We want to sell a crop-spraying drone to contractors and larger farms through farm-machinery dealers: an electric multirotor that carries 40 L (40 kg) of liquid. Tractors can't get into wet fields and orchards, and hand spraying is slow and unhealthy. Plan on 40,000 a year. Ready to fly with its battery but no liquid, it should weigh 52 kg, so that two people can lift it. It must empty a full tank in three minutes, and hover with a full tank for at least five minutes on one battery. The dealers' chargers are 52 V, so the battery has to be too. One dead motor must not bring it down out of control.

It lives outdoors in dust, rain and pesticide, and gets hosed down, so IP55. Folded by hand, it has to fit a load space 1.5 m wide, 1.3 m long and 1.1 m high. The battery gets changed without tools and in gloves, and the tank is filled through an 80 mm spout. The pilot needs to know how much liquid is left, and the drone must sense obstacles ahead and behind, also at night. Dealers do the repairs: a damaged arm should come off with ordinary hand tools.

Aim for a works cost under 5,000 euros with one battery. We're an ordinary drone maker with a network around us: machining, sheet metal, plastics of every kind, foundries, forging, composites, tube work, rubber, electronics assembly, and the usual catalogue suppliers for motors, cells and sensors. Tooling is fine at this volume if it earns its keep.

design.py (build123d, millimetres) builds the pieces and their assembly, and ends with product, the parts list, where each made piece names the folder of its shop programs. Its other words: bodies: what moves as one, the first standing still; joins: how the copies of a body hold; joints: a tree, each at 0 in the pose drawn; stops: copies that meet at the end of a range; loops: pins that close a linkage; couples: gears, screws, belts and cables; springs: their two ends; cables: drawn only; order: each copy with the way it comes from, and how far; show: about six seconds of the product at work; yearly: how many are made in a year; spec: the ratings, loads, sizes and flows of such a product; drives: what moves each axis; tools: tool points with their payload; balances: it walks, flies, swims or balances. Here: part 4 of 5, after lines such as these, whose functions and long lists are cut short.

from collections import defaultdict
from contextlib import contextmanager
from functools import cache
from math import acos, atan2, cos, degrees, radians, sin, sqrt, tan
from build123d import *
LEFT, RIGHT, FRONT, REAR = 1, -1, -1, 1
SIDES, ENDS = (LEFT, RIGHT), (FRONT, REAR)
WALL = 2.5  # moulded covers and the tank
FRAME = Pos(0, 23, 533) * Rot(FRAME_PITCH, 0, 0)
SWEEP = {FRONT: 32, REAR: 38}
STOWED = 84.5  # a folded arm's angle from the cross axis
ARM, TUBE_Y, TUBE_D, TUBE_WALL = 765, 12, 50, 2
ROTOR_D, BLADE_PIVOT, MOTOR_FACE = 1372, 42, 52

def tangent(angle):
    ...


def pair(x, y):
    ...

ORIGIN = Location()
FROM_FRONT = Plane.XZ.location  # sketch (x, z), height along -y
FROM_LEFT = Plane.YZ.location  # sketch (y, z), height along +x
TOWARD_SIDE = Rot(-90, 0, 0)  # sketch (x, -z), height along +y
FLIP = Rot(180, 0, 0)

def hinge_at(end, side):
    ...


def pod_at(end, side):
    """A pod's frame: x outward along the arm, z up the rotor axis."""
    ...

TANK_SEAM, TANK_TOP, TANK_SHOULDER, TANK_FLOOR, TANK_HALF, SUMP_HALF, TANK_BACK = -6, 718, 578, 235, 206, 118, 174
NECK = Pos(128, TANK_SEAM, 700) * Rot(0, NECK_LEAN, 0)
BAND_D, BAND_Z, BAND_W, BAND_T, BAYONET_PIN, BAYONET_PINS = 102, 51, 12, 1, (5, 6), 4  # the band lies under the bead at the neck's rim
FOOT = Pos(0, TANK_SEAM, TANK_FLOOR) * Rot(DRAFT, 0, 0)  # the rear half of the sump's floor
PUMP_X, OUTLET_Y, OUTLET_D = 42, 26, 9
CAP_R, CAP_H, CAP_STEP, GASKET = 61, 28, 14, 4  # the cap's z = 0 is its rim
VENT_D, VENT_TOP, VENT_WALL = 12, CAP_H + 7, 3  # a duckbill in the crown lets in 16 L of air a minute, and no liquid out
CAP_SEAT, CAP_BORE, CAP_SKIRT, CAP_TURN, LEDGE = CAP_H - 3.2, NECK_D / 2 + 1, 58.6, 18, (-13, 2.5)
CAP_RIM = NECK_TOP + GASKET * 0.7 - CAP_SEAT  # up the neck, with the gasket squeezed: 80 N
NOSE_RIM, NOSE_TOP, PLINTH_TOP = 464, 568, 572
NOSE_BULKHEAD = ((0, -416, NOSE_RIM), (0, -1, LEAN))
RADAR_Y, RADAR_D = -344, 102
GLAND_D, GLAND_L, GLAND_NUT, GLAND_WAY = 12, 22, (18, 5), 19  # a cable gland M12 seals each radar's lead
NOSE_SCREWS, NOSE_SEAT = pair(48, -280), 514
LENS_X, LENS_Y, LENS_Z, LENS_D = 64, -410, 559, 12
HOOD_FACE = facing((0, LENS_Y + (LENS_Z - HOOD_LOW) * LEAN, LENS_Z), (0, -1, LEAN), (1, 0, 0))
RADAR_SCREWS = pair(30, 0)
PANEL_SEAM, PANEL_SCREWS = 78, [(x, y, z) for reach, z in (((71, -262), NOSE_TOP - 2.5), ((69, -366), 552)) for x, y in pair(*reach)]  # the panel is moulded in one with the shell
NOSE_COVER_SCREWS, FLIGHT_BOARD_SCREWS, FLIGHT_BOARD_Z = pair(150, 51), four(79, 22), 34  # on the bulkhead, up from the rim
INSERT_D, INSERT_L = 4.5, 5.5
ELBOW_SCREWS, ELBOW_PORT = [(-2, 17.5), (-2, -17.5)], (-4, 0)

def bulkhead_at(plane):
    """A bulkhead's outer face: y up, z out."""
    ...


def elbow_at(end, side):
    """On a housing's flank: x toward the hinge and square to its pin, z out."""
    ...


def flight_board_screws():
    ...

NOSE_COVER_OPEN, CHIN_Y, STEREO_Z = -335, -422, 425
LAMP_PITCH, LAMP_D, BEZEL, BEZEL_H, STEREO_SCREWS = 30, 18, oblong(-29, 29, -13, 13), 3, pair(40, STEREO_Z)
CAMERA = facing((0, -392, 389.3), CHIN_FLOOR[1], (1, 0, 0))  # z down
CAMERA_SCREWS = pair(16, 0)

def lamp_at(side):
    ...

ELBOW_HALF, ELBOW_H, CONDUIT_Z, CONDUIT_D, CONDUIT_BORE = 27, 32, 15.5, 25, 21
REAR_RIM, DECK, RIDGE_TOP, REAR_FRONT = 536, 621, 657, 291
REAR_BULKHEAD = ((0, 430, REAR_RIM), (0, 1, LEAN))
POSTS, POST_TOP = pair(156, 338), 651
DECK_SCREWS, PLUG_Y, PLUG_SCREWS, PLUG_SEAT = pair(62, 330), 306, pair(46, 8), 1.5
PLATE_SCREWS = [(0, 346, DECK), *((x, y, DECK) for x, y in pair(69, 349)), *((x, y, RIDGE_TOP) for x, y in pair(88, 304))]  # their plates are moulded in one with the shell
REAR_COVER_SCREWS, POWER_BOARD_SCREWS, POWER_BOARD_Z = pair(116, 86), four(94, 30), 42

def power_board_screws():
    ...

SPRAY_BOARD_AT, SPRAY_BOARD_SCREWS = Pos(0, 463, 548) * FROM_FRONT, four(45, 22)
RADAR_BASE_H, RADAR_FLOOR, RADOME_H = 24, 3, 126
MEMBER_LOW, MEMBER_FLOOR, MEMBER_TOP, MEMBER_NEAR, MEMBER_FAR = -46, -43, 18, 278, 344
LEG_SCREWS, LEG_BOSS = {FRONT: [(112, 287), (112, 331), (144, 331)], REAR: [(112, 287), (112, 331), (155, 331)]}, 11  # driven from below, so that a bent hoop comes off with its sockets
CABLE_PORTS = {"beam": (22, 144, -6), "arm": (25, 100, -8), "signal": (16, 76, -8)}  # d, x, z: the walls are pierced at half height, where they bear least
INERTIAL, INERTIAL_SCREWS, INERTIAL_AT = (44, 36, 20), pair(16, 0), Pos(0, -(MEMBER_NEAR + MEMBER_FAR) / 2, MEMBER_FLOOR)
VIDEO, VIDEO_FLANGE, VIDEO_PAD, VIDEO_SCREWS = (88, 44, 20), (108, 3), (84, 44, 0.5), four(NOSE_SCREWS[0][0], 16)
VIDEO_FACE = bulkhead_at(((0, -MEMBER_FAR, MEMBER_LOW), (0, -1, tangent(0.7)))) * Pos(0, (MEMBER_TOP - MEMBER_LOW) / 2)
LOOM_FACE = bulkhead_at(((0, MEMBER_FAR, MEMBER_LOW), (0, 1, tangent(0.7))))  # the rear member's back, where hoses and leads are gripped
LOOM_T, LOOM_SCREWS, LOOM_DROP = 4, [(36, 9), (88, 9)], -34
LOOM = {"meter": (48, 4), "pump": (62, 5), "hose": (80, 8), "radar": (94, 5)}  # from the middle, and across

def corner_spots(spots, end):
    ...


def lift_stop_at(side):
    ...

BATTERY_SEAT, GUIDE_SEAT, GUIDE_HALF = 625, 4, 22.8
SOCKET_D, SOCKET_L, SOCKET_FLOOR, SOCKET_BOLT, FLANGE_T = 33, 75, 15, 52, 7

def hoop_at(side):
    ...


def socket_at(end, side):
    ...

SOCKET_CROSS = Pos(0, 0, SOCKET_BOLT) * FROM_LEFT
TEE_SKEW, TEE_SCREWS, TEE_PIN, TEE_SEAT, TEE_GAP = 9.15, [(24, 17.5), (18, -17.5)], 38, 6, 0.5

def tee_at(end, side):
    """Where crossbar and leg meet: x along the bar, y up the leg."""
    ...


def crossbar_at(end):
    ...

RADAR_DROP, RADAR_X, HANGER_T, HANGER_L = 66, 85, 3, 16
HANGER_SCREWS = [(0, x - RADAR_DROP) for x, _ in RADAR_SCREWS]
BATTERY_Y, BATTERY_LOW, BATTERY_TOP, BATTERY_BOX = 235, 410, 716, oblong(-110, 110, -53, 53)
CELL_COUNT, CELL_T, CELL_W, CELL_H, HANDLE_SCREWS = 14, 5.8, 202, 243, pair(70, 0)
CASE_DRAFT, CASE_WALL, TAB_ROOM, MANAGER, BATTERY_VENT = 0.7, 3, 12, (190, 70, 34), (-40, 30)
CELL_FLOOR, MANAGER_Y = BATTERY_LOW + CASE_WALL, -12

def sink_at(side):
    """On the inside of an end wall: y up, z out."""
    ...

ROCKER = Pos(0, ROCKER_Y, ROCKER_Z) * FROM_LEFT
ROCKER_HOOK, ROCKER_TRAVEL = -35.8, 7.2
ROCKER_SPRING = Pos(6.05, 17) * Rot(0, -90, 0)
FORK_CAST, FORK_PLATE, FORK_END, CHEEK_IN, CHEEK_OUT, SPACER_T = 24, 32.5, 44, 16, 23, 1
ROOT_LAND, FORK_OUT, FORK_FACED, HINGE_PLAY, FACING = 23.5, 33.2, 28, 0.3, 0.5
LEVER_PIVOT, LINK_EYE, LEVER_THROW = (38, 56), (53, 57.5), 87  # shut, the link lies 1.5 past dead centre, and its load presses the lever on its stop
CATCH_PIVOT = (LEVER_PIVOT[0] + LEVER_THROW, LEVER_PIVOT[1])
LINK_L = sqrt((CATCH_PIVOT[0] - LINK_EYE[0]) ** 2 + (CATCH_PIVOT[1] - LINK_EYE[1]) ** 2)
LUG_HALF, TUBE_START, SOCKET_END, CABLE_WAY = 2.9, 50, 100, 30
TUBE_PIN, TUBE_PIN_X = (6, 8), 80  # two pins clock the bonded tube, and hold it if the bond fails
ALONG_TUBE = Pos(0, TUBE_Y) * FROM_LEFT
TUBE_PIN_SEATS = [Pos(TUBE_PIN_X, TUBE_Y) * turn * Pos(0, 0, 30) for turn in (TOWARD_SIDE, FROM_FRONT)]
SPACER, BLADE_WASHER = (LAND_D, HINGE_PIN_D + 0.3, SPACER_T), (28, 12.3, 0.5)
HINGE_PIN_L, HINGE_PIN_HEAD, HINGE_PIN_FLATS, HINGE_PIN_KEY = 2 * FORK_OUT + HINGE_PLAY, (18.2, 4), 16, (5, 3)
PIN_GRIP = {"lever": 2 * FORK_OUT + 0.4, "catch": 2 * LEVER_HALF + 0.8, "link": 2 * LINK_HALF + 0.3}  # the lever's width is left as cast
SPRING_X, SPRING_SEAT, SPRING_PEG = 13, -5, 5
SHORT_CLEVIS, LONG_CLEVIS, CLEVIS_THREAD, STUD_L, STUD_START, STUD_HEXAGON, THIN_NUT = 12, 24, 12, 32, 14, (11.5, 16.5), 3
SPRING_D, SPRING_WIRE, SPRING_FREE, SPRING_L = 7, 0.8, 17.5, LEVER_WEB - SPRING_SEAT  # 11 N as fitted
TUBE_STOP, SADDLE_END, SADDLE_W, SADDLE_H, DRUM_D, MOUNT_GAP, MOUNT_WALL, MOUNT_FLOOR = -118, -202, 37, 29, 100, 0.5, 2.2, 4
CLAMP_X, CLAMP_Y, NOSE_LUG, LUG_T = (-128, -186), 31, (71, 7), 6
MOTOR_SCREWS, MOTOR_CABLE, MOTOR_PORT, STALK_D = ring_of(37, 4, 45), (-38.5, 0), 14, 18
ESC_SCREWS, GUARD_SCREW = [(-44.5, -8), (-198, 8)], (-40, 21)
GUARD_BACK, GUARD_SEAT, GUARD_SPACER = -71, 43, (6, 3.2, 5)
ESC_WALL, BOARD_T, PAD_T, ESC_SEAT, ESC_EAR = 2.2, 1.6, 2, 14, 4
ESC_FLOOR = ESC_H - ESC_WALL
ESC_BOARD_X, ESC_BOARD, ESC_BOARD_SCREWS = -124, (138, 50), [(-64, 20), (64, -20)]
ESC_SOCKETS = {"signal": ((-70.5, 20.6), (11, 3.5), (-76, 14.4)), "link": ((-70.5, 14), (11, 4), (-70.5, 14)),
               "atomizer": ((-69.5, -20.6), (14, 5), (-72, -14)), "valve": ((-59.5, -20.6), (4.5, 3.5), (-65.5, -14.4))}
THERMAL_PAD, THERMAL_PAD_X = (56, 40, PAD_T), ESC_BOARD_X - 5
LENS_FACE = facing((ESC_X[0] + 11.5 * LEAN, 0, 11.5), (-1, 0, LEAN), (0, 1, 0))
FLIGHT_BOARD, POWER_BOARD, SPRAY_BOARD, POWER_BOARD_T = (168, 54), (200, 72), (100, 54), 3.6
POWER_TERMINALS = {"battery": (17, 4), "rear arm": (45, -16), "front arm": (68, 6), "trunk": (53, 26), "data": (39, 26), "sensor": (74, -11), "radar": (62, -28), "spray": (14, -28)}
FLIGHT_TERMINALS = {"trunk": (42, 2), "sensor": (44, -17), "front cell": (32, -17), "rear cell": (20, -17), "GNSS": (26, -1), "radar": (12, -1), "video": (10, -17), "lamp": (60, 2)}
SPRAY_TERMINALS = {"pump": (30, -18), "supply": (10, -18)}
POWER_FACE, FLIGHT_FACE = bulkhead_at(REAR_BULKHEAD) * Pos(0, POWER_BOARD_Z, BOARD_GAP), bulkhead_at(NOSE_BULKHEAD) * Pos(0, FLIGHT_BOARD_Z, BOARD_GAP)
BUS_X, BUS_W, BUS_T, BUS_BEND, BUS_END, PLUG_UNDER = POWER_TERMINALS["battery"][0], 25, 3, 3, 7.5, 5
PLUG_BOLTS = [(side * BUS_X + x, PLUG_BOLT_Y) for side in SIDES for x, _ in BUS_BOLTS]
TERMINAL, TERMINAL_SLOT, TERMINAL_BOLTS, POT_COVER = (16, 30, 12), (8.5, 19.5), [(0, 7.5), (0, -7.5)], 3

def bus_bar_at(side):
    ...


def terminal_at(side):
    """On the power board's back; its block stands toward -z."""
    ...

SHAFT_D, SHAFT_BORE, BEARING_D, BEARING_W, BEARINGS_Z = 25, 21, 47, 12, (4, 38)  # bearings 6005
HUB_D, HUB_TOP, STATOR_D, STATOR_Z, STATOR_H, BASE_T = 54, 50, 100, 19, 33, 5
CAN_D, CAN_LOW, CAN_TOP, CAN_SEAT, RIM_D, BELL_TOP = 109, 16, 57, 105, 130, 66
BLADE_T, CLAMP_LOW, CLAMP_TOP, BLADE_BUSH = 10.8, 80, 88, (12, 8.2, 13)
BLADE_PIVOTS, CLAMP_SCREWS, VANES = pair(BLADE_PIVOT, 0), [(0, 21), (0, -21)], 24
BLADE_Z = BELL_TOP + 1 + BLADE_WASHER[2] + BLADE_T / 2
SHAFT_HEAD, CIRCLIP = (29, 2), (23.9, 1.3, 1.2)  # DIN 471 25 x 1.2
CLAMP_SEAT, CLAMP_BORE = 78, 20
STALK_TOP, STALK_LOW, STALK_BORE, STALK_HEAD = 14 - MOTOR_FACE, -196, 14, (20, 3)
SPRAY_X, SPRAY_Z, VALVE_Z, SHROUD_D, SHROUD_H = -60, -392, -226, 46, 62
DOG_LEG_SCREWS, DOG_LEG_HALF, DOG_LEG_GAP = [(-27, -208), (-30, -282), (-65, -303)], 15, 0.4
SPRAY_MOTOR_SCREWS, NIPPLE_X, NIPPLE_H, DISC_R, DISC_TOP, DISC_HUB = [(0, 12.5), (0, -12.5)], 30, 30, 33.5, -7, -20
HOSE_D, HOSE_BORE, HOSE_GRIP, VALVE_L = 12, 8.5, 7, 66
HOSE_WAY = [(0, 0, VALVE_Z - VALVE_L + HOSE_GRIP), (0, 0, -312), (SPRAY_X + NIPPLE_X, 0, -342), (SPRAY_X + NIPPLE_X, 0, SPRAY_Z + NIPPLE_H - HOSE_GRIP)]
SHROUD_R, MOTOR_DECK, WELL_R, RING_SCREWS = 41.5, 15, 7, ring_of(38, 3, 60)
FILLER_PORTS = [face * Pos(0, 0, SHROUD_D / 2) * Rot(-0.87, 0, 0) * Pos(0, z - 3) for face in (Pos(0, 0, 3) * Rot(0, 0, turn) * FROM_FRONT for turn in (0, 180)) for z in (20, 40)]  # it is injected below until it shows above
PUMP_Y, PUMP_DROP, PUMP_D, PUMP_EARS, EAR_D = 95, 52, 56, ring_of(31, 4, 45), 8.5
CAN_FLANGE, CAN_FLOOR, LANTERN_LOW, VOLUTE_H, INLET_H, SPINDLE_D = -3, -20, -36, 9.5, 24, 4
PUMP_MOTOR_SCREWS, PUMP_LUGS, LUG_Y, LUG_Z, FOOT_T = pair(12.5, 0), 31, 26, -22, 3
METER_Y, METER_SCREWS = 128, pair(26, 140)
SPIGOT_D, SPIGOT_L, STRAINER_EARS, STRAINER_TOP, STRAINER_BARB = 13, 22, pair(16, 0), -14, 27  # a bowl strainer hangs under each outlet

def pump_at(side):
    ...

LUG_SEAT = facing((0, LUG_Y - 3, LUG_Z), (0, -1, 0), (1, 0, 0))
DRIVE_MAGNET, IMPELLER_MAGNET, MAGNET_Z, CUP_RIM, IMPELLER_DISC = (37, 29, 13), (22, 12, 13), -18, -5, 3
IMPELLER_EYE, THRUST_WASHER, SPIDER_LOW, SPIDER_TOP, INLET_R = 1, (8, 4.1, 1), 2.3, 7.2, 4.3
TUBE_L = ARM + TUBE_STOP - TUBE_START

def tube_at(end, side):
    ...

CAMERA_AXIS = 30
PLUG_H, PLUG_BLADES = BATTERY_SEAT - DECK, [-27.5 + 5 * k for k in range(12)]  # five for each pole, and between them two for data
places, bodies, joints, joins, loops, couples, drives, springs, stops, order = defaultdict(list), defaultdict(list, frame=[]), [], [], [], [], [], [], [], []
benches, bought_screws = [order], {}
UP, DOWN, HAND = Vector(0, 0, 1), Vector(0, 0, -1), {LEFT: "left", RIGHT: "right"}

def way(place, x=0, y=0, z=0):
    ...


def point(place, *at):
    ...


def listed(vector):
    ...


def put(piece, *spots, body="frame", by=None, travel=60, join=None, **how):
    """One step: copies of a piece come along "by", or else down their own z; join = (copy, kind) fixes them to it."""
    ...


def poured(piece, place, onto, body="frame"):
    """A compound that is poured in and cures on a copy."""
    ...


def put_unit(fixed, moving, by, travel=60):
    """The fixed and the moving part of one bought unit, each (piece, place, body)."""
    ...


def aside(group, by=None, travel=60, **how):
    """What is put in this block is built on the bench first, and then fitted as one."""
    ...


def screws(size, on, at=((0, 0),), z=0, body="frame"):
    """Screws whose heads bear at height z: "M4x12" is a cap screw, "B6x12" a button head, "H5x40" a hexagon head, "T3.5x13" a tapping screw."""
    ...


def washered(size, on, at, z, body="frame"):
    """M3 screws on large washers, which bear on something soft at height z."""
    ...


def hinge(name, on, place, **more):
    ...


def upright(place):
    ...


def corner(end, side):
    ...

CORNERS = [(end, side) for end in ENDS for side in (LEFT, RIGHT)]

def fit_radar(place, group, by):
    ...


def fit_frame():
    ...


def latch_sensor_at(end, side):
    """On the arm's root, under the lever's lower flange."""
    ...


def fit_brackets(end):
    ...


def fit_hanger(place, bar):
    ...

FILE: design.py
def fit_landing_gear():
    with aside("landing gear", way(FRAME, z=-1), 120):
        hoops = {LEFT: put("Landing hoop", hoop_at(LEFT))}
        bar = crossbar_at(REAR)
        level = Pos(*bar.position) * Rot(0, 0, 180) * FROM_LEFT  # z along the bar, toward the radome's crown
        with aside("rear crossbar", Vector(-1, 0, 0), 60):
            bars = {REAR: put("Rear crossbar", bar)}
            foot, crown = level * Pos(0, 0, -RADAR_X) * Rot(0, 180, 0), level * Pos(0, 0, RADAR_BASE_H + RADOME_H - RADAR_X)
            fit_hanger(foot, bars[REAR])
            fit_radar(level * Pos(0, -RADAR_DROP, -RADAR_X) * Rot(0, 0, 90), "rear radar", way(level, z=1))
            screws("T3.5x13", foot, HANGER_SCREWS, HANGER_T)
            fit_hanger(crown, bars[REAR])
        for side in SIDES:
            if side == RIGHT:
                hoops[side] = put("Landing hoop", hoop_at(side), by=Vector(-1, 0, 0))
            for end in (REAR, FRONT):
                tee = tee_at(end, side)
                put("Tee back", tee, by=way(tee, z=-1))
                if end not in bars:
                    bars[end] = put("Front crossbar", crossbar_at(end))
                joins.append([put("Tee cap", tee, join=(hoops[side], "clamp")), bars[end], "clamp"])
                screws("T3.5x16", tee, TEE_SCREWS, TEE_SEAT)
                screws("T3.5x9.5", tee, [(TEE_PIN, 0)], 13.5)
        for end, side in CORNERS:
            socket = socket_at(end, side)
            put(corner(end, side).capitalize() + " socket", socket, by=way(socket, z=-1), travel=80)
            seat = (SOCKET_D + 2.4) / 2 - (SOCKET_BOLT + 12 - 3.5) * tangent(1)
            screws("M4x40", socket * SOCKET_CROSS, z=seat)
            put("Lock nut M4", socket * SOCKET_CROSS * FLIP * Pos(0, 0, seat), travel=12)
    for end in ENDS:
        screws("M5x16", FRAME * FLIP, corner_spots(LEG_SCREWS[end], -end), FLANGE_T - MEMBER_LOW)


MOTOR_TORQUE, MOTOR_PEAK, MOTOR_SPEED = 14, 19, 15000  # 48 rpm/V on 52 V without load; the peak is 4 kW at 2000 rpm
ROTOR_ANGLE = {(FRONT, LEFT): (70, 115), (FRONT, RIGHT): (95, 85), (REAR, LEFT): (10, 0), (REAR, RIGHT): (20, 20)}  # upper and lower, from the arm


def rotor_at(end, side, upper):
    """A motor's mounting face, and the same turned as its rotor stands."""
    face = pod_at(end, side) * (ORIGIN if upper else FLIP) * Pos(0, 0, MOTOR_FACE)
    return face, face * Rot(0, 0, ROTOR_ANGLE[end, side][0] if upper else -ROTOR_ANGLE[end, side][1])


def rotor_name(end, side, upper):
    return f"{corner(end, side)} {'upper' if upper else 'lower'} rotor"


def turning(end, side, upper):
    """1: counter-clockwise, seen from above."""
    return end * side * (1 if upper else -1)


def fit_motor(end, side, upper):
    arm, rotor, (face, turn) = corner(end, side) + " arm", rotor_name(end, side, upper), rotor_at(end, side, upper)
    out = way(face, z=1)

    def bearing(z, by):
        return put_unit(("Bearing outer ring", face * Pos(0, 0, z), arm), ("Bearing inner ring", face * Pos(0, 0, z), rotor), by, 20)

    with aside(rotor.replace("rotor", "motor"), out, 30):
        base = put("Motor base", face, body=arm)
        put("Cable bush", face * Pos(*MOTOR_CABLE), body=arm, travel=15, join=(base, "press"))
        rings = [bearing(BEARINGS_Z[1], out)]  # the other seat stays open, so that an anvil backs this inner ring as the shaft goes in
        stator = put("Stator", face, body=arm, join=(base, "glue"))
        put("Rotor shim", turn * Pos(0, 0, HUB_TOP), body=rotor, travel=15)
        with aside(rotor.replace("rotor", "bell"), out, 80):
            bell = put("Motor bell", turn, body=rotor)
            can = put("Magnet can", turn, body=rotor, by=-out, join=(bell, "press"))
            shaft = put("Motor shaft", turn, body=rotor, travel=80, join=(bell, "press"))
        rings.append(bearing(BEARINGS_Z[0], -out))  # pressed on both rings at once, with the shaft's head on the anvil
        put("Shaft circlip", turn * Pos(0, 0, BEARINGS_Z[0] - CIRCLIP[2]), body=rotor, by=-out, travel=10, join=(shaft, "snap"))
    screws("M5x12", face * FLIP, MOTOR_SCREWS, MOUNT_FLOOR, arm)
    joins.extend(join for outer, inner in rings for join in ([outer, base, "press"], [inner, shaft, "press"]))
    hinge(rotor, arm, upright(face))
    drives.append({"joint": rotor, "by": [stator, can], "rated": MOTOR_TORQUE, "peak": MOTOR_PEAK, "speed": MOTOR_SPEED})


BLADE_FOLD = 90  # stowed side by side
BLADE_SWING = {True: (-107, 124), False: (-121, 123)}  # a counter-clockwise blade, upper and lower, until it meets the bell or the clamp


def fit_blades(end, side, upper):
    rotor, (_, turn) = rotor_name(end, side, upper), rotor_at(end, side, upper)
    out, held = way(turn, z=1), []
    pads = [turn * Pos(*spot, BELL_TOP + 1) for spot in BLADE_PIVOTS]
    put("Blade bush", *pads, body=rotor, travel=10)
    put("Blade washer", *pads, body=rotor, travel=15)
    for k in (0, 1):
        pivot, name = upright(turn * Rot(0, 0, 180 * k) * Pos(BLADE_PIVOT, 0, BLADE_Z)), rotor.replace("rotor", f"blade {k + 1}")
        held.append((name, pivot, put("Blade CCW" if turning(end, side, upper) > 0 else "Blade CW", pivot, body=name, by=out, travel=15)))
    washers = put("Blade washer", *(at * Pos(0, 0, BLADE_WASHER[2] + BLADE_T) for at in pads), body=rotor, travel=10)
    put("Blade spring", *(at * Pos(0, 0, 2 * BLADE_WASHER[2] + BLADE_T - 0.15) for at in pads), body=rotor, travel=10)
    clamp = put("Blade clamp", turn, body=rotor, travel=30)
    screws("M5x20", turn, CLAMP_SCREWS, CLAMP_SEAT, rotor)
    screws("B8x30", turn, BLADE_PIVOTS, CLAMP_TOP, rotor)
    if upper or end == FRONT:
        put("Hub cap", turn * Pos(0, 0, CLAMP_TOP), body=rotor, travel=10, join=(clamp, "press"))
    for (name, pivot, copy), friction in zip(held, washers):
        hinge(name, rotor, pivot, range=sorted(turning(end, side, upper) * limit for limit in BLADE_SWING[upper]), holds_by=[friction, copy])


def fit_controller(arm, pod, lens):
    for flank in (pod, pod * FLIP):
        esc = flank * Pos(0, SADDLE_W) * TOWARD_SIDE
        board = esc * Pos(ESC_BOARD_X, 0, ESC_FLOOR - PAD_T) * FLIP
        with aside(f"controller {len(places['Controller housing']) + 1}", way(esc, z=1), 30):
            housing = put("Controller housing", esc, body=arm)
            put("Thermal pad", esc * Pos(THERMAL_PAD_X, 0, ESC_FLOOR) * FLIP, body=arm, travel=25, join=(housing, "glue"))
            put("Controller board", board, body=arm, travel=25)
            screws("M3x6", board, [(x, -y) for x, y in ESC_BOARD_SCREWS], BOARD_T, arm)
            put(lens, esc * LENS_FACE, body=arm, travel=15, join=(housing, "glue"))
            poured("Controller potting", esc, housing, arm)
        screws("M3x10", esc, ESC_SCREWS[:1], ESC_EAR, arm)
        screws("M3x20", esc, ESC_SCREWS[1:], ESC_SEAT, arm)
    for flank in (pod, pod * FLIP):
        put("Pod guard", flank, body=arm, by=way(flank, y=1), travel=90)
        wells = [(GUARD_SCREW[0], k * GUARD_SCREW[1]) for k in (1, -1)]
        put("Guard spacer", *(flank * TOWARD_SIDE * Pos(*spot, SADDLE_W) for spot in wells), body=arm, travel=30)
        washered("M3x12", flank * TOWARD_SIDE, wells, SADDLE_W + GUARD_SPACER[2], arm)


def fit_atomizer(side, stalk):
    arm, pod, disc = corner(REAR, side) + " arm", pod_at(REAR, side), corner(REAR, side).replace("rear", "spray") + " disc"
    head = pod * Pos(SPRAY_X, 0, SPRAY_Z)
    face = head * Pos(0, 0, MOTOR_DECK) * FLIP
    put("Atomizer cover", pod, body=arm, by=way(pod, y=1), travel=40)
    with aside(disc.replace("disc", "head"), way(pod, y=-1), 60):
        shroud = put("Atomizer shroud", head, body=arm)
        motor = put_unit(("Atomizer motor", face, arm), ("Atomizer motor shaft", face, disc), way(head, z=1), 100)
        screws("M3x8", face, SPRAY_MOTOR_SCREWS, 3, arm)
        poured("Atomizer gap filler", head, shroud, arm)
        for port in FILLER_PORTS:
            screws("B3x3", head * port, body=arm)
        put("Atomizer ring", head, body=arm, by=way(head, z=-1), travel=30)
        screws("T2.9x9.5", head, RING_SCREWS, 3, arm)
        put("Atomizer disc", head, body=disc, by=way(head, z=-1), travel=30)
        put("Lock nut M5", head * Pos(0, 0, DISC_HUB) * FLIP, body=disc, travel=12)
        with aside(disc.replace("disc", "hose"), way(pod, z=1), 2 * HOSE_GRIP):
            hose = put("Atomizer hose", pod, body=arm, join=(shroud, "press"))
            put("Hose clamp", pod * Pos(HOSE_WAY[0]) * Pos(0, 0, 0.5 - HOSE_GRIP) * Rot(0, 0, 180), body=arm, travel=HOSE_GRIP + 1, join=(hose, "clamp"))
            put("Hose clamp", pod * Pos(HOSE_WAY[-1]) * Pos(0, 0, 0.5) * Rot(0, 0, 90 * side), body=arm, by=way(pod, z=-1), travel=HOSE_GRIP + 1, join=(hose, "clamp"))
        valve = put("Spray valve", pod * Pos(0, 0, VALVE_Z), body=arm, travel=2 * HOSE_GRIP, join=(hose, "press"))
    bracket = put("Atomizer bracket", pod, body=arm, by=way(pod, y=-1), travel=40)
    joins.extend([bracket, held, "clamp"] for held in (stalk, valve, shroud))
    screws("T2.9x13", pod * FROM_FRONT, DOG_LEG_SCREWS, 3, arm)
    hinge(disc, arm, head)
    drives.append({"joint": disc, "by": motor, "rated": 0.25, "peak": 0.4, "speed": 72000})


def pinned(piece, grip, place, body, **how):
    """A latch pin from above, and its E-clip."""
    head = upright(place) * Pos(0, 0, grip / 2)
    pin = put(piece, head, body=body, travel=grip + 6)
    put("E-clip", head * Pos(0, 0, -grip - 0.72) * Rot(0, 0, -90 * way(head, z=1).dot(way(place, z=1))), body=body, by=way(place, y=1), travel=12, join=(pin, "snap"))


CATCH_TRAVEL = 19.5
SPLAY = {FRONT: (3, 13), REAR: (6, 29)}  # upper and lower blades, away from the body


def stowed_rotors(end, side):
    """Rotors across the arm, and blades folded inboard."""
    pose = {}
    for upper, angle, splay in zip((True, False), ROTOR_ANGLE[end, side], SPLAY[end]):
        rotor = rotor_name(end, side, upper)
        pose |= {rotor: 90 - angle - end * side * splay, rotor.replace("rotor", "blade 1"): BLADE_FOLD, rotor.replace("rotor", "blade 2"): -BLADE_FOLD}
    return pose


def link_travel(end):
    """How far the link turns in the lever, from shut to the folded arm."""
    def knee(fold):
        reach = (Vector(*LINK_EYE).rotate(Axis.Z, -fold) - Vector(*LEVER_PIVOT)).length
        return degrees(acos((LEVER_THROW ** 2 + LINK_L ** 2 - reach ** 2) / (2 * LEVER_THROW * LINK_L)))

    return round(knee(0) + knee(SWEEP[end] + STOWED), 2)


def fit_arm(end, side):
    name, at, pod = corner(end, side), hinge_at(end, side), pod_at(end, side)
    arm, lever, link, catch = (f"{name} {part}" for part in ("arm", "lever", "link", "catch"))
    along, stalk = way(at, x=1), None
    with aside(arm, along, 120):
        root = put("Arm root", at, body=arm)
        put("Root grommet", at * ALONG_TUBE * Pos(0, 0, TUBE_START), body=arm, join=(root, "press"))
        tube = put("Arm tube" if end == REAR else "Front arm tube", tube_at(end, side), body=arm, join=(root, "glue"))
        for seat in TUBE_PIN_SEATS:
            put("Tube pin", at * seat * Pos(0, 0, -TUBE_PIN[1]), body=arm, travel=12, join=(root, "press"))
        put("Arm sensor", latch_sensor_at(end, side), body=arm, travel=12, join=(root, "glue"))
        collar = put("Latch collar", at * ALONG_TUBE, body=arm, travel=TUBE_L, join=(tube, "glue"))
        for upper in (False, True):
            half = pod * (ORIGIN if upper else FLIP)
            if upper:  # they fill the gap between the nose lugs
                put("Washer M5", *(pod * Pos(NOSE_LUG[0], k * NOSE_LUG[1], -MOUNT_GAP) for k in (1, -1)), body=arm, travel=10)
            with aside(rotor_name(end, side, upper).replace("rotor", "drive"), way(half, z=1), 60):
                mount = put("Motor mount", half, body=arm, join=(tube, "clamp"))
                fit_motor(end, side, upper)
                if end == REAR and not upper:
                    stalk = put("Atomizer stalk", pod, body=arm, travel=200, join=(mount, "press"))
                    put("Stalk bush", pod * Pos(0, 0, STALK_TOP + STALK_HEAD[1]), body=arm, join=(stalk, "press"))
        for half in (pod, pod * FLIP):
            screws("M5x40", half, [(x, CLAMP_Y) for x in CLAMP_X], SADDLE_H, arm)
            screws("M5x12", half, [NOSE_LUG], LUG_T, arm)
        fit_controller(arm, pod, "Red lens" if end == FRONT else "Green lens")
        for upper in (True, False):
            fit_blades(end, side, upper)
        if stalk:
            fit_atomizer(side, stalk)
    put("Hinge spacer", *(at * Pos(0, 0, z) for z in (ROOT_LAND + HINGE_PLAY / 4, -ROOT_LAND - HINGE_PLAY / 4 - SPACER_T)), by=way(at, y=-1), travel=40)
    top = upright(at) * Pos(0, 0, FORK_OUT)
    put("Hinge pin", top, travel=75)
    put("Hinge washer", top * Pos(0, 0, -HINGE_PIN_L) * FLIP, travel=10)
    screws("B6x12", top * Pos(0, 0, -HINGE_PIN_L) * FLIP, z=1.6)

    eye, knee, across = at * Pos(*LINK_EYE), at * Pos(*CATCH_PIVOT), way(at, y=1)
    bar = eye * Rot(0, 0, degrees(atan2(CATCH_PIVOT[1] - LINK_EYE[1], CATCH_PIVOT[0] - LINK_EYE[0])))
    with aside(link, across, 30):
        put("Short clevis", bar, body=link)
        put("Link stud", bar * Pos(STUD_START, 0) * FROM_LEFT, body=link, travel=15)
        put("Thin nut M6", bar * Pos(LINK_L - LONG_CLEVIS - CLEVIS_THREAD - THIN_NUT, 0) * FROM_LEFT, body=link, travel=20)
        put("Long clevis", bar * Pos(LINK_L, 0) * Rot(0, 0, 180), body=link, by=way(bar, x=1), travel=15)
    pinned("Link pin", PIN_GRIP["link"], eye, link)
    hook = put("Latch catch", knee, body=catch, by=along, travel=70)
    seat = knee * Pos(SPRING_X, SPRING_SEAT) * TOWARD_SIDE
    spring = put("Catch spring", seat, body=catch, travel=20)
    handle = put("Latch lever", at * Pos(*LEVER_PIVOT) * TOWARD_SIDE, body=lever, path=[listed(across * 8), listed(along * 60 + across * 20)])
    pinned("Lever pin", PIN_GRIP["lever"], at * Pos(*LEVER_PIVOT), "frame")
    pinned("Catch pin", PIN_GRIP["catch"], knee, lever)

    first = stowed_rotors(FRONT, side) | stowed_rotors(REAR, side) | {catch: CATCH_TRAVEL}
    if end == REAR:
        first |= {corner(FRONT, side) + " catch": CATCH_TRAVEL, corner(FRONT, side) + " link": link_travel(FRONT)}
    hinge(arm, "frame", upright(at))
    hinge(lever, "frame", at * Pos(*LEVER_PIVOT))
    hinge(link, lever, knee, range=[0, link_travel(end)], after=first, holds_by=[hook, collar])  # the one joint of the toggle that runs one way through dead centre
    hinge(catch, lever, knee, range=[0, CATCH_TRAVEL])
    loops.append({"between": [link, arm], "at": point(eye), "axis": listed(way(at, z=1))})
    springs.append({"copy": spring, "from": [catch, point(seat)], "to": [lever, point(seat, 0, 0, SPRING_L)]})
    for joint, value, pieces in ((link, 0, [handle, root]), (link, link_travel(end), [collar, stow_clips[end, side]]), (catch, 0, [hook, handle])):
        stops.append({"joint": joint, "at": value, "between": pieces})


def fit_elbows(end):
    for side in SIDES:
        at = elbow_at(end, side)
        elbow = put("Cable elbow", at, travel=40)
        put("Conduit", at * Pos(ELBOW_HALF, 0, CONDUIT_Z) * FROM_LEFT, travel=10, join=(elbow, "glue"))
        screws("T2.9x9.5", at * FLIP, ELBOW_SCREWS, WALL)


def fit_potted(name, place, by, travel=20):
    with aside(name.lower() + " module", by, travel):
        poured(name + " potting", place, put(name + " board", place))


def fit_power_module():
    with aside("power module", Vector(0, 1, 0), 140):
        board = put("Power board", POWER_FACE)
        for side in SIDES:
            put("Battery terminal", terminal_at(side), by=way(POWER_FACE, z=-1), travel=10, join=(board, "solder"))
            put("Bus bar", bus_bar_at(side), by=way(POWER_FACE, z=-1), travel=10)
            screws("M5x10", terminal_at(side) * FLIP, TERMINAL_BOLTS, TERMINAL[2] + BUS_T)
        poured("Power potting", POWER_FACE, board)


def fit_inserts(shell, bulkhead, cover_screws, board_screws):
    face = bulkhead_at(bulkhead)
    for x, y in cover_screws + board_screws:
        round_ear = {"path": [listed(way(face, z=-1) * 6), [x / 5, 0, 0]]} if (x, y) in NOSE_COVER_SCREWS else {}
        put("Threaded insert", face * Pos(x, y), by=way(face, z=-1), travel=6, join=(shell, "press"), **round_ear)
    put("Board spacer", *(face * Pos(*spot) for spot in board_screws), travel=10)
    return face

def fit_nose():
    with aside("nose", path=[[0, -35, 1], [0, 0, 130]]):
        shell = put("Nose shell", ORIGIN)
        fit_radar(Pos(0, RADAR_Y, PLINTH_TOP), "front radar", UP)
        screws("T3.5x13", Pos(0, RADAR_Y, PLINTH_TOP) * FLIP, RADAR_SCREWS, WALL)
        put("Binocular camera", *(HOOD_FACE * Pos(*spot) for spot in pair(LENS_X, 0)), travel=30, join=(shell, "glue"))
        screws("T2.9x6.5", ORIGIN, PANEL_SCREWS)
        fit_elbows(FRONT)
        face = fit_inserts(shell, NOSE_BULKHEAD, NOSE_COVER_SCREWS, flight_board_screws())
        fit_potted("Flight", FLIGHT_FACE, way(face, z=1))
        screws("M3x10", FLIGHT_FACE, FLIGHT_BOARD_SCREWS, BOARD_T)
    screws("M4x10", ORIGIN, NOSE_SCREWS, NOSE_SEAT + 3)
    with aside("nose cover", Vector(0, -1, -0.01), 130):
        cover = put("Nose cover", ORIGIN)
        for side in SIDES:
            bezel = put("Lamp bezel", lamp_at(side), travel=10, join=(cover, "glue"))
            put("Spot lamp", *(lamp_at(side) * Pos(*spot, BEZEL_H) for spot in pair(LAMP_PITCH / 2, 0)), travel=25, join=(bezel, "glue"))
        chin = Pos(0, CHIN_Y, STEREO_Z) * FROM_FRONT
        put("Stereo camera", chin, travel=50)
        screws("M3x8", chin * FLIP, [(x, 0) for x, _ in STEREO_SCREWS], WALL)
        camera = put_unit(("Camera yoke", CAMERA, "frame"), ("Camera head", CAMERA * Pos(0, 0, CAMERA_AXIS), "camera"), DOWN)
        screws("M3x8", CAMERA * FLIP, CAMERA_SCREWS, WALL)
    screws("M3x8", face, NOSE_COVER_SCREWS, 3)
    hinge("camera", "frame", CAMERA * Pos(0, 0, CAMERA_AXIS) * FROM_LEFT, range=[-15, 90])
    drives.append({"joint": "camera", "by": camera, "rated": 0.03, "peak": 0.06, "speed": 90})


def fit_tail():
    face = FRAME * LOOM_FACE
    for side in SIDES:
        put("Loom grommet", face * (Pos(0, 0, LOOM_T) * Rot(0, 180, 0) if side == LEFT else ORIGIN), by=way(face, z=1), travel=10)
        washered("M3x8", face, [(-side * x, y) for x, y in LOOM_SCREWS], LOOM_T)
    with aside("tail", UP, 130):
        shell = put("Rear shell", ORIGIN)
        put("GNSS antenna", *(Pos(*spot, POST_TOP) for spot in POSTS), travel=20)
        screws("M4x8", FLIP, [(x, -y) for x, y in POSTS], WALL - POST_TOP)
        screws("T2.9x6.5", ORIGIN, PLATE_SCREWS)
        fit_elbows(REAR)
        face = fit_inserts(shell, REAR_BULKHEAD, REAR_COVER_SCREWS, power_board_screws())
        fit_power_module()
        screws("M3x12", POWER_FACE, POWER_BOARD_SCREWS, POWER_BOARD_T)
        deck = Pos(0, PLUG_Y, DECK)
        plug, _ = put_unit(("Battery plug", deck, "frame"), ("Plug blades", deck * Pos(0, 0, PLUG_H), "frame"), UP, 30)
        screws("T2.9x9.5", deck, PLUG_SCREWS, PLUG_SEAT)
        screws("M5x10", deck * FLIP, [(x, -y) for x, y in PLUG_BOLTS], PLUG_UNDER + BUS_T)
        poured("Plug potting", deck, plug)
    screws("B4x10", ORIGIN, DECK_SCREWS, DECK)
    with aside("rear cover", Vector(0, 1, -0.01), 130):
        put("Rear cover", ORIGIN)
        fit_potted("Spray", SPRAY_BOARD_AT, way(SPRAY_BOARD_AT, z=1), 100)
        screws("T2.9x9.5", SPRAY_BOARD_AT, SPRAY_BOARD_SCREWS, BOARD_T)
    screws("M3x8", face, REAR_COVER_SCREWS, 3)


def fit_pump(side):
    at, name = pump_at(side), HAND[side] + " pump"
    impeller, face, out = name.replace("pump", "impeller"), at * Pos(0, 0, LANTERN_LOW), way(at, z=1)
    port = at * Rot(0, 0, 0 if side == LEFT else 180)
    with aside(name + " unit", way(at, y=-1), 60):
        put("Pump lantern", at)
        motor = put_unit(("Pump motor", face, "frame"), ("Pump motor shaft", face, name), -out, 30)
        screws("M3x8", face, PUMP_MOTOR_SCREWS, 3)
        cup = put("Drive cup", at, body=name, travel=40, join=(motor[1], "press"))
        driver = put("Drive magnet", at * Pos(0, 0, MAGNET_Z), body=name, travel=30, join=(cup, "glue"))
        can = put("Pump can", at, travel=30)
        put("Pump spindle", at * Pos(0, 0, CAN_FLOOR - 2), travel=30, join=(can, "press"))
        with aside(impeller, out, 35):
            wheel = put("Impeller", at, body=impeller)
            driven = put("Impeller magnet", at * Pos(0, 0, MAGNET_Z), body=impeller, by=-out, travel=20, join=(wheel, "glue"))
        put("Thrust washer", at * Pos(0, 0, IMPELLER_EYE + 0.15), travel=15)
        put("Pump O-ring", at * Pos(0, 0, 0.75), travel=15)
        put("Volute", port, travel=30)
        screws("T2.9x16", at, PUMP_EARS, 4)
    screws("T3.5x13", at * LUG_SEAT, pair(PUMP_LUGS, 0))
    hinge(name, "frame", at)
    hinge(impeller, "frame", at)
    couples.append({"follows": impeller, "drive": name, "ratio": 1, "between": [driven, driver]})  # no teeth: the magnets pull through the can
    drives.append({"joint": name, "by": motor, "rated": 0.12, "peak": 0.24, "speed": 72000})


def fit_tank():
    with aside("spray tank", UP, 600):
        foot = put("Tank foot", FOOT)
        put("Flow meter", FOOT * Pos(0, METER_Y), travel=40)
        screws("M4x8", FOOT * FLIP, [(x, -y) for x, y in METER_SCREWS], FOOT_T)
        for side in SIDES:
            fit_pump(side)
        for spot in pair(PUMP_X, OUTLET_Y):
            put("Strainer", FOOT * Pos(*spot), by=way(FOOT, z=-1), travel=12)
            screws("T3.5x13", FOOT * Pos(*spot) * FLIP, STRAINER_EARS, 3 - STRAINER_TOP)
        tank = put("Tank", ORIGIN, by=way(FOOT, z=1), join=(foot, "weld"))
        for side in SIDES:
            seat = put("Tank seat", Pos(0, TANK_SEAM) * Rot(0, 0, 90 - 90 * side) * Pos(0, -TANK_SEAM), by=Vector(side, 0, -1).normalized(), join=(tank, "weld"))
            joins.extend([seat, cell, "rests"] for cell in load_cells[side])
        with aside("bayonet band", way(NECK, z=1), 30):
            band = put("Filler band", NECK * Pos(0, 0, BAND_Z), join=(tank, "crimp"))
            for k in range(BAYONET_PINS):
                put("Bayonet pin", NECK * Rot(0, 0, k * 360 / BAYONET_PINS) * Pos(BAND_D / 2 + BAND_T, 0, BAND_Z) * FROM_LEFT, travel=10, join=(band, "weld"))
        with aside("filler cap", way(NECK, z=1), CAP_SEAT + 2, turn={"at": point(NECK), "axis": listed(way(NECK, z=1)), "angle": CAP_TURN}):
            cap = put("Tank cap", NECK * Pos(0, 0, CAP_RIM), body="cap")
            gasket = put("Cap gasket", NECK * Pos(0, 0, CAP_RIM + CAP_SEAT - GASKET), body="cap", by=way(NECK, z=-1), travel=CAP_SEAT + 2, join=(cap, "press"))
            put("Vent valve", NECK * Pos(0, 0, CAP_RIM + VENT_TOP), body="cap", travel=20, join=(cap, "press"))
    for side in SIDES:
        screws("H5x35", lift_stop_at(side))  # threaded to its head, through both walls
    hinge("cap", "frame", NECK, range=[0, CAP_TURN], holds_by=[gasket, tank])  # the bayonet turns from stop to stop, and then lifts off


def fit_battery():
    at, body = Pos(0, BATTERY_Y), "battery"
    top = at * Pos(0, 0, BATTERY_TOP)
    with aside("battery", UP, 360):
        case = put("Battery case", at, body=body)
        sinks = [put("Heat sink", at * sink_at(side), body=body, path=[listed(way(sink_at(side), z=-1) * 30), [0, 0, 240]], join=(case, "glue")) for side in SIDES]
        for k in range(CELL_COUNT):
            cell = put("Pouch cell", at * Pos(0, (k - (CELL_COUNT - 1) / 2) * CELL_T, CELL_FLOOR), body=body, travel=240, join=(case, "glue"))
        for turn, sink in zip((0, 180), sinks):
            poured("Cell gap filler", at * Rot(0, 0, turn), sink, body)
            put("Cell pad", at * Rot(0, 0, turn), body=body, travel=240, join=(case, "glue"))
        holder = put("Tab holder", at * Pos(0, 0, CELL_FLOOR + CELL_H), body=body, travel=30, join=(cell, "glue"))
        put("Battery manager", at * Pos(0, MANAGER_Y, CELL_FLOOR + CELL_H + TAB_ROOM), body=body, travel=30, join=(holder, "glue"))
        put("Battery socket", Pos(0, PLUG_Y, BATTERY_SEAT), body=body, travel=30, join=(case, "glue"))
        with aside("battery head", UP, 100):
            lid = put("Battery lid", at, body=body, join=(case, "weld"))
            put("Battery handle", top, body=body, travel=10)
            screws("T3.5x13", top * FLIP, HANDLE_SCREWS, WALL, body)
            put("Battery switch", top * Pos(0, 72), body=body, travel=30, join=(lid, "glue"))
            put("Battery vent", top * Pos(*BATTERY_VENT), body=body, travel=10, join=(lid, "glue"))
    pivot, rocker = at * ROCKER, "battery latch"
    seat = pivot * ROCKER_SPRING
    with aside(rocker, Vector(0, 1, 0), 14):
        put("Battery latch", pivot, body=rocker)
        spring = put("Catch spring", seat, body=rocker, travel=15)
    pinned("Catch pin", PIN_GRIP["catch"], pivot, body)
    joints.append({"name": body, "type": "slide", "on": "frame", "moves": body, "at": point(top), "axis": [0, 0, 1], "range": [0, 260], "comes_out": True, "after": {rocker: ROCKER_TRAVEL}, "holds_by": "hand"})
    hinge(rocker, body, pivot, range=[0, ROCKER_TRAVEL])
    springs.append({"copy": spring, "from": [rocker, point(seat)], "to": [body, point(seat, 0, 0, SPRING_L)]})


members, stow_clips, load_cells = {}, {}, defaultdict(list)
fit_frame()
fit_landing_gear()
fit_brackets(FRONT)
fit_nose()
fit_tail()
fit_brackets(REAR)
for station in CORNERS:
    fit_arm(*station)
fit_tank()
fit_battery()


def copies(piece, shape):
    return [place * shape for place in places[piece]]


def made(material, finish, folder=None, **more):
    return {"material": material, "finish": finish, **({"folder": folder} if folder else {}), **more}


def bought(name, finish, grams, material=None, **more):
    return {"bought": name, "finish": finish, "grams": grams, **({"material": material} if material else {}), **more}


def threads(d, pitch, spots, z0, z1, male=False):
    return [{"male": male, "d": d, "pitch": pitch, "from": [*spot, z0], "to": [*spot, z1]} for spot in spots]


def clevis_thread(slot):
    return [{"male": False, "d": 6, "pitch": 1, "from": [slot + CLEVIS_THREAD, 0, 0], "to": [slot, 0, 0]}]


CASTING, NYLON, HOUSING, STAINLESS = "aluminium A380", "PA6-GF30", "PC-ABS", "stainless steel 304"
BLACK_PAINT, BLACK, GREY, DARK = "#1c1d1f paint", "#1e1f21 plastic", "#9aa0a6 plastic", "#46494d plastic"
MOTOR_KIT = "frameless outrunner motor 10033, 48 KV, 52 V 4000 W"
SPRAY_UNIT, PUMP_UNIT = "sealed brushless motor 38 x 48 with built-in driver, 52 V 360 W", "brushless motor 42 x 40 with built-in driver, 52 V 150 W"
CAMERA_UNIT, PLUG_UNIT, COUPLING = "tilting camera with servo motor, 12 V 3 W", "blade connector plug with latch keeper and bolted terminals, 12 blades, 60 V 700 A", "magnet coupling ring pair, 0.3 N m"

PIECES = {
    **{name: made(CASTING, BLACK_PAINT) for name in (
        "Front member", "Rear member", "Hinge bracket", "Arm root", "Latch lever", "Latch catch", "Motor mount", "Motor base", "Motor bell", "Blade clamp", "Controller housing", "Heat sink", "Atomizer shroud",
        "Front left socket", "Front right socket", "Rear left socket", "Rear right socket")},
    **{name: made(NYLON, BLACK) for name in ("Tee cap", "Tee back", "Radar hanger", "Battery guide", "Battery rail", "Latch collar", "Atomizer bracket", "Atomizer cover", "Battery handle", "Battery latch", "Drive cup")},
    **{name: made("PP-GF30", BLACK) for name in ("Pump lantern", "Pump can", "Volute", "Atomizer disc", "Atomizer ring")},
    **{name: made(HOUSING, GREY) for name in ("Nose shell", "Nose cover", "Rear shell", "Rear cover", "Radome")},
    **{name: made(HOUSING, DARK) for name in ("Radar base", "Cable elbow", "Lamp bezel")},
    **{name: made("PC-ABS V0", "#7d8288 plastic") for name in ("Battery case", "Battery lid", "Tab holder")},
    **{name: made("stainless steel 420", "stainless steel") for name in ("Hinge pin", "Lever pin", "Catch pin", "Link pin")},
    **{name: made("FR4", "green") for name in ("Controller board", "Flight board", "Power board", "Spray board")},
    **{name: made("aluminium 6063-T6", BLACK_PAINT) for name in ("Left beam", "Right beam", "Front crossbar", "Rear crossbar")},
    **{name: made("PET", "white plastic") for name in ("Blade washer", "Hinge spacer")},
    **{name: made(NYLON, "#ecebe2 plastic") for name in ("Blade CCW", "Blade CW")},
    "Impeller": made("PPS-GF40", BLACK),
    **{name: made("TPU", BLACK) for name in ("Stow clip", "Hub cap", "Loom grommet")},
    "Bus bar": made("copper", "#d8691e paint"),
    "Catch spring": made(STAINLESS, "stainless steel"),
    "Landing hoop": made("aluminium 6061-T4", BLACK_PAINT),
    "Motor shaft": made("stainless steel 303", "stainless steel"),
    "Atomizer stalk": made("aluminium 6061-T6", "black anodised aluminium"),
    "Pod guard": made("foam", "#303133 plastic"),
    "Red lens": made("PC", "#d8382c plastic", "arm_lens"),
    "Green lens": made("PC", "#38c878 plastic", "arm_lens"),
    "Tank": made("HDPE", "#e4e6e8 plastic"),
    "Tank cap": made("PP", "#3a3a3c plastic"),
    **{name: made("HDPE", BLACK) for name in ("Tank foot", "Tank seat")},
    "Cap gasket": made("foam", "black rubber"),
    **{name: {"bought": standard, "finish": "stainless steel"} for name, standard in bought_screws.items()},
    "Lock nut M4": {"bought": "ISO10511 M4"},
    "Lock nut M5": {"bought": "ISO7040 M5"},
    "Thin nut M6": {"bought": "ISO4035 M6", "finish": "stainless steel"},
    "Washer M5": {"bought": "ISO7089 M5", "finish": "stainless steel"},
    "Blade spring": bought("curved spring washer 13 x 24 x 0.6, free height 2.2", "stainless steel", 1.5, "stainless steel 301", flexible=True),
    "Stalk bush": bought("flanged nylon cable bush 13 x 14", BLACK, 0.3, "PA6"),
    "E-clip": {"bought": "DIN6799 5"},
    "Bearing inner ring": {"bought": "BEARING 6005"},
    "Bearing outer ring": {"bought": "BEARING 6005"},
    "Pump O-ring": {"bought": "ORING 46x2", "material": "rubber FKM"},
    "Pump spindle": {"bought": "ISO2338 4x28", "material": "stainless steel 316"},
    "Bracket dowel": {"bought": "ISO2338 6x12", "material": STAINLESS},
    "Tube pin": {"bought": "ISO2338 6x8", "material": STAINLESS},
    "Threaded insert": bought("flanged knurled press-in insert M3", "brass", 1, "brass C360", threads=threads(3, 0.5, [(0, 0)], 0, -INSERT_L)),
    "Cable bush": bought("rubber cable grommet 11 mm", "black rubber", 0.5, "rubber EPDM"),
    "Root grommet": bought("rubber cable grommet 30 x 24", "black rubber", 4, "rubber EPDM"),
    **{f"Port grommet {d}": bought(f"rubber cable grommet {d} x {d - 2}", "black rubber", 0.6, "rubber EPDM") for d, _, _ in CABLE_PORTS.values()},
    "Cable gland": {"bought": "GLAND M12", "finish": BLACK, "material": "PA6"},
    "Gland nut": bought("lock nut M12 x 1.5 for a cable gland", BLACK, 1, "PA6", threads=threads(GLAND_D, 1.5, [(0, 0)], 0, GLAND_NUT[1])),
    "Atomizer hose": bought("polyurethane hose 12 x 8.5, cut to length", "#dfe3dc plastic", 6, "TPU", tube=HOSE_D),
    "Hose clamp": bought("spring band hose clamp 12 x 6", "stainless steel", 1.5, "stainless steel 301", flexible=True),
    "Vent valve": bought("duckbill valve 12 mm", "black rubber", 0.8, "rubber FKM"),
    "Large washer": bought("large washer ISO 7093 M3", "stainless steel", 0.35, STAINLESS),
    "Guard spacer": bought("round spacer M3 x 5, bore 3.2, outside 6", "aluminium", 0.3, "aluminium 6061-T6"),
    "Blade bush": bought("spacer bush 8.2 x 12 x 13", "stainless steel", 6, STAINLESS),
    "Thrust washer": bought("alumina thrust washer 4.1 x 8 x 1", "white plastic", 0.15, "ceramic"),
    "Short clevis": bought("clevis DIN 71752 G6 x 12, left-hand thread", "stainless steel", 15, STAINLESS, threads=clevis_thread(SHORT_CLEVIS)),
    "Long clevis": bought("clevis DIN 71752 G6 x 24", "stainless steel", 21, STAINLESS, threads=clevis_thread(LONG_CLEVIS)),
    "Link stud": bought("turnbuckle stud M6 x 32, left and right hand", "stainless steel", 7, STAINLESS,
                        threads=threads(6, 1, [(0, 0)], STUD_HEXAGON[0], 0, True) + threads(6, 1, [(0, 0)], STUD_HEXAGON[1], STUD_L, True)),
    "Hinge washer": bought("large washer DIN 9021 M6", "stainless steel", 2.8, STAINLESS),
    "Shaft circlip": bought("shaft circlip DIN 471 25 x 1.2, groove 23.9 x 1.3", "blackened steel", 1.9, "spring steel", flexible=True),
    "Rotor shim": bought("shim ring 25 x 31, from a set of 0.1 to 1", "stainless steel", 1, "stainless steel 301"),
    "Stator": bought(MOTOR_KIT, "copper", 1080),
    "Magnet can": bought(MOTOR_KIT, BLACK_PAINT, 400),
    **{name: bought("roll-wrapped carbon tube 50 x 46, cut to length and cross-drilled", "#232427 plastic", 280, "carbon fibre") for name in ("Arm tube", "Front arm tube")},
    "Thermal pad": bought("thermal pad 56 x 40 x 2 of gap filler, cured in place", "#8fa3b8 rubber", 11.5, "silicone"),
    **{name + " potting": bought("silicone potting compound, cured in place", "#55585c rubber", grams, "silicone") for name, grams in (("Controller", 40), ("Flight", 66), ("Power", 145), ("Spray", 40))},
    "Plug potting": bought("polyurethane potting compound, cured in place", "#1e1f21 rubber", 17, "TPU"),
    "Board spacer": bought("round spacer M3 x 3, bore 3.2, outside 6", "aluminium", 0.2, "aluminium 6061-T6"),
    "Video computer": bought("camera computer in a sealed, finned aluminium case, with 2.4 and 5.8 GHz video and control link, 52 V 25 W", "black anodised aluminium", 190),
    "Video thermal pad": bought("thermal pad 84 x 44 x 0.5", "#8fa3b8 rubber", 5, "silicone"),
    "Inertial unit": bought("sealed twin inertial unit on gel dampers, serial, 5 V", DARK, 45, threads=threads(3, 0.5, INERTIAL_SCREWS, 0, 6)),
    "Conduit": bought("corrugated conduit 25", BLACK, 3, "PA6"),
    "Radar module": bought("phased-array radar module, 12 V 12 W", "green plastic", 320),
    "GNSS antenna": bought("RTK GNSS helix antenna, 3.3 V", GREY, 35, threads=threads(4, 0.7, [(0, 0)], 0, 8)),
    "Radio antenna": bought("2.4 and 5.8 GHz whip antenna, M6 stud", BLACK, 40, threads=threads(6, 1, [(0, 0)], 0, -6, True)),
    "Load cell": bought("sealed S-beam load cell 50 kg with load stud, 3.3 V", "aluminium", 30),
    "Binocular camera": bought("camera module 12 mm, 3.3 V", "black plastic", 6),
    "Stereo camera": bought("stereo camera bar, 5 V 2 W", BLACK, 70, threads=threads(3, 0.5, [(x, 0) for x, _ in STEREO_SCREWS], 0, 8)),
    "Camera yoke": bought(CAMERA_UNIT, DARK, 45, threads=threads(3, 0.5, CAMERA_SCREWS, 0, 7)),
    "Camera head": bought(CAMERA_UNIT, BLACK, 35),
    "Spot lamp": bought("LED spot lamp 18 mm, 12 V 3 W", "chrome", 9),
    "Battery plug": bought(PLUG_UNIT, GREY, 60, threads=threads(5, 0.8, PLUG_BOLTS, -PLUG_UNDER, PLUG_H - 1)),
    "Battery terminal": bought("solder-in copper terminal block 16 x 30, two M5, 700 A", "tin", 55, "copper", threads=threads(5, 0.8, TERMINAL_BOLTS, -TERMINAL[2], -2)),
    "Plug blades": bought(PLUG_UNIT, "brass", 30, "copper"),
    "Battery socket": bought("blade connector socket with contacts that float 1 mm, 12 blades, 60 V 700 A", BLACK, 100),
    "Pouch cell": bought("lithium pouch cell 3.73 V 30 Ah", "aluminium", 730),
    "Battery manager": bought("14S battery manager with balancer, thermistors, fuse, switch and CAN, 700 A", "green plastic", 650),
    "Battery switch": bought("sealed push button 16 mm", BLACK, 10),
    "Battery vent": bought("membrane vent with burst disc, 12 mm", BLACK, 3, "PA6"),
    "Cell pad": bought("compression pad 196 x 210 x 10", "#303133 plastic", 40, "foam"),
    "Cell gap filler": bought("thermal gap filler, cured in place", "#8fa3b8 rubber", 75, "silicone"),
    "Atomizer gap filler": bought("thermal gap filler, cured in place", "#8fa3b8 rubber", 7, "silicone"),
    "Spray valve": bought("solenoid valve, normally closed, 12 V 5 W", BLACK, 70),
    "Atomizer motor": bought(SPRAY_UNIT, BLACK_PAINT, 165, threads=threads(3, 0.5, SPRAY_MOTOR_SCREWS, 0, -6)),
    "Atomizer motor shaft": bought(SPRAY_UNIT, "stainless steel", 27, threads=threads(5, 0.8, [(0, 0)], MOTOR_DECK - DISC_HUB - 3, MOTOR_DECK - DISC_HUB + 7, True)),
    "Pump motor": bought(PUMP_UNIT, BLACK_PAINT, 195, threads=threads(3, 0.5, PUMP_MOTOR_SCREWS, 0, -6)),
    "Pump motor shaft": bought(PUMP_UNIT, "stainless steel", 17),
    "Drive magnet": bought(COUPLING, "nickel", 40),
    "Impeller magnet": bought(COUPLING, "black plastic", 22),
    "Strainer": bought("bowl strainer with shut-off, 50 mesh, O-ring socket 13 and hose barb 12", BLACK, 38, "PP"),
    "Filler band": bought("stepless ear clamp 102 x 12 x 1", "stainless steel", 32, STAINLESS, flexible=True),
    "Bayonet pin": bought("weld pin ISO 13918 UT 5 x 6", "stainless steel", 1, STAINLESS),
    "Arm sensor": bought("inductive proximity sensor 14 x 8 x 6, 5 V", BLACK, 2),
    "Flow meter": bought("two-channel electromagnetic flow meter, 12 V 2 W", BLACK, 190, threads=threads(4, 0.7, [(x, y - METER_Y) for x, y in METER_SCREWS], 0, 7)),
}
for piece, entry in PIECES.items():
    if "bought" not in entry:
        entry.setdefault("folder", piece.lower().replace(" ", "_"))

# Supply and wiring
#   52 V, 30 Ah; 280 A in loaded hover, 620 A at the peak: cells - battery manager (700 A: fuse, switch, precharge, shunt) - socket - plug - a bar of 75 mm2 a pole - power board.
#     Each controller board has its own two leads of 8 mm2 (77 A at the peak) and its own socket on the power board, and drives one motor by three more (95 A at the peak), and its own arm light.
#     It reads the rotor's place from the windings. On a rear arm one runs the atomizer motor (7 A, fuse 10 A; a speed wire and a tacho wire) and the valve (12 V, 0.4 A).
#     Spray board (fuse 10 A): feeds both pump motors (3 A each, fuses 5 A) and, from a converter of its own, the flow meter.
#     Trunk (fuse 3 A) to the flight board, and from there the video computer (fuse 2 A), which feeds and reads all four cameras and has the two whip antennas.
#   12 V, 1 A each, from converters behind fuses of their own: rear radar; front radar; lamps; the power board's node; the flight computer.
#   5 V and 3.3 V, each lead behind a resettable fuse: arm sensors, inertial unit, load cells. The GNSS antennas are fed through their coaxial leads.
#   Commands: the motor trunk, in the right beam, carries a CAN bus for the eight controllers alone, and a throttle wire for each, which it obeys when the bus is silent.
#     The power board shares them out, one lead an arm; the first controller hands its twin's wires on by a link lead.
#     A second bus, in the trunk in the left beam, serves the radars, the spray board, the battery and the power board. Both run at 500 kbit/s with slowed edges, on transceivers that bear 60 V.
#     The video computer, with the pilot's link, and the inertial unit each have a serial line of their own.
#   Each heavy lead ends in a round sealed plug of its own, 8 across and keyed to its pole, which passes ports, conduit and tube; the light ones end in keyed sealed plugs. Plugs are left undrawn
#   The cells' tabs are welded in series under the manager, and are left undrawn
#   The hoses that lie out of sight are held on their nipples by ear clamps, and are drawn only from tip to tip
#   There is no brake and no stop button: the handset stops the motors, the battery's switch cuts the supply, and the valves shut without current.

BEND_RATIO, LEAD, PLUS, HOSE = 3.15, "black rubber", "red rubber", "#dfe3dc plastic"
cables = []


def spots(place, *local, body="frame"):
    return [(body, (place * Pos(*at)).position) for at in local]


def on_side(side, place, *local):
    return spots(place, *((side * x, y, z) for x, y, z in local))


def bent(d, corners):
    """Straight runs, bent round each corner: (body, point, heading)."""
    runs = [(b - a).normalized() for (_, a), (_, b) in zip(corners, corners[1:])]
    through = [(*corners[0], runs[0])]
    for (before, _), (body, at), coming, going in zip(corners, corners[1:], runs, runs[1:]):
        reach = max(BEND_RATIO * d * tangent(coming.get_angle(going) / 2), d / 2)
        through += [(before, at - coming * reach, coming), (body, at + going * reach, going)]
    through.append((*corners[-1], runs[-1]))
    return [a for a, b in zip(through, through[1:]) if (b[1] - a[1]).dot(a[2]) > 1] + through[-1:]


def lay(d, through, finish=LEAD):
    cables.append({"d": d, "finish": finish, "through": [[body, [round(v, 2) for v in at], [round(v, 4) for v in heading]] for body, at, heading in through]})


def cable(d, *corners, finish=LEAD):
    lay(d, bent(d, corners), finish)


def abreast(corners, start):
    """The corners of a lead that begins beside the first of these, and keeps its place in their bundle."""
    runs = [(b - a).normalized() for (_, a), (_, b) in zip(corners, corners[1:])]
    beside = [(corners[0][0], start)]
    for (body, at), coming, going in zip(corners[1:], runs, runs[1:] + runs[-1:]):
        mitre, last = coming + going, beside[-1][1]
        beside.append((body, last + coming * ((at - last).dot(mitre) / coming.dot(mitre))))
    return beside


def to_power(terminal, side, back, across=0, up=0):
    x, y = POWER_TERMINALS[terminal]
    return spots(POWER_FACE, *((across - side * x, y + up, z) for z in (-back, 0)))


def to_flight(terminal, side, back):
    x, y = FLIGHT_TERMINALS[terminal]
    return on_side(side, FLIGHT_FACE, (x, y, -back), (x, y, 0))


def to_spray(terminal, side, back):
    x, y = SPRAY_TERMINALS[terminal]
    return on_side(side, SPRAY_BOARD_AT, (x, y, back), (x, y, BOARD_T))


def to_video(x, y, out):
    """To a socket in its face."""
    return spots(FRAME * VIDEO_FACE, (x, y, VIDEO[2] + out), (x, y, VIDEO[2]))


def to_video_top(x, above):
    return spots(FRAME * VIDEO_FACE * Pos(x, VIDEO[1] / 2, VIDEO[2] / 2 + 1), (0, above, 0), (0, 0, 0))


def to_controller(flank, x, z, y, arm):
    """From that far off the arm's middle, through the mount's window, to a socket."""
    return spots(flank, (x, y, z), (x, SADDLE_W + ESC_FLOOR - PAD_T - BOARD_T, z), body=arm)


def to_small_socket(flank, name, arm, y=27):
    """From that far off the arm's middle, through the mount's window; the sockets at the board's edges lie behind its rim."""
    (x, z), _, (window_x, window_z) = ESC_SOCKETS[name]
    return spots(flank, (window_x, y, window_z), (window_x, SADDLE_W, window_z), body=arm) + to_controller(flank, x, z, SADDLE_W + 9, arm)


def through_loom(name, side, before, after):
    return on_side(-side, FRAME * LOOM_FACE, *((LOOM[name][0], LOOM_DROP, z) for z in (-before, after)))


def through_member(end, side, port, in_beam, in_port):
    """From a beam across a member, and out of its far wall; in_beam and in_port are places off the ports' middles."""
    (_, x0, z0), (_, x1, z1), (dx0, dz0), (dx1, dz1) = CABLE_PORTS["beam"], CABLE_PORTS[port], in_beam, in_port
    return on_side(side, FRAME, (x0 + dx0, end * (MEMBER_NEAR + 11), z0 + dz0), (x1 + dx1, end * (MEMBER_FAR - 11), z1 + dz1), (x1 + dx1, end * (MEMBER_FAR + 14), z1 + dz1))


def fork_corner(end, side, y):
    """Where the conduit's axis crosses that y of the hinge."""
    axis = Plane(hinge_at(end, side).inverse() * elbow_at(end, side) * Pos(0, 0, CONDUIT_Z))
    return tuple(axis.origin + axis.x_dir * ((y - axis.origin.Y) / axis.x_dir.Y))


def through_elbow(end, side, depth):
    """From the conduit's axis to so deep inside the housing."""
    return spots(elbow_at(end, side), (ELBOW_PORT[0] + 0.4 * CONDUIT_Z, 0, CONDUIT_Z), (ELBOW_PORT[0] - 0.4 * depth, 0, -depth))


# In an arm's tube the leads lie in a loose coil, with 70 mm or more to give; the fold takes 52
COIL_X, COIL_TURNS, BUNDLE_X = (-630, -200), 3.5, TUBE_START + 25 - ARM
# Diameter; place in the bundle; radius of the coil, and the angles at which it begins and ends
SIGNAL_LEADS, ARM_HOSE = {FRONT: (3, (0, -3.2), 17.5, 270, 235), REAR: (3, (-6.5, -0.8), 17.5, 235, 235)}, (8, (0, -6), 15, 270, 270)
POWER_LEADS = {(1, PLUS): (5, (-2.6, 0.1), 17.5, 204, 156), (-1, PLUS): (5, (-2.6, 5.3), 17.5, 156, -24), (1, LEAD): (5, (2.6, 5.3), 12, 24, 204), (-1, LEAD): (5, (2.6, 0.1), 12, -24, 24)}


def arm_bundle(end, side):
    """The bundle's middle, from the arm's root back toward the power board."""
    arm = corner(end, side) + " arm"
    corners = spots(pod_at(end, side), (BUNDLE_X, 0, 0), body=arm) + spots(hinge_at(end, side), fork_corner(end, side, TUBE_Y), body=arm)
    if end == REAR:
        return corners + through_elbow(end, side, 30) + on_side(side, ORIGIN, (90, 388, 563))
    front, rear = (through_member(member, side, "arm", (0, -5.5), (0, -2)) for member in ENDS)
    return corners + through_elbow(end, side, 40) + front[::-1] + rear
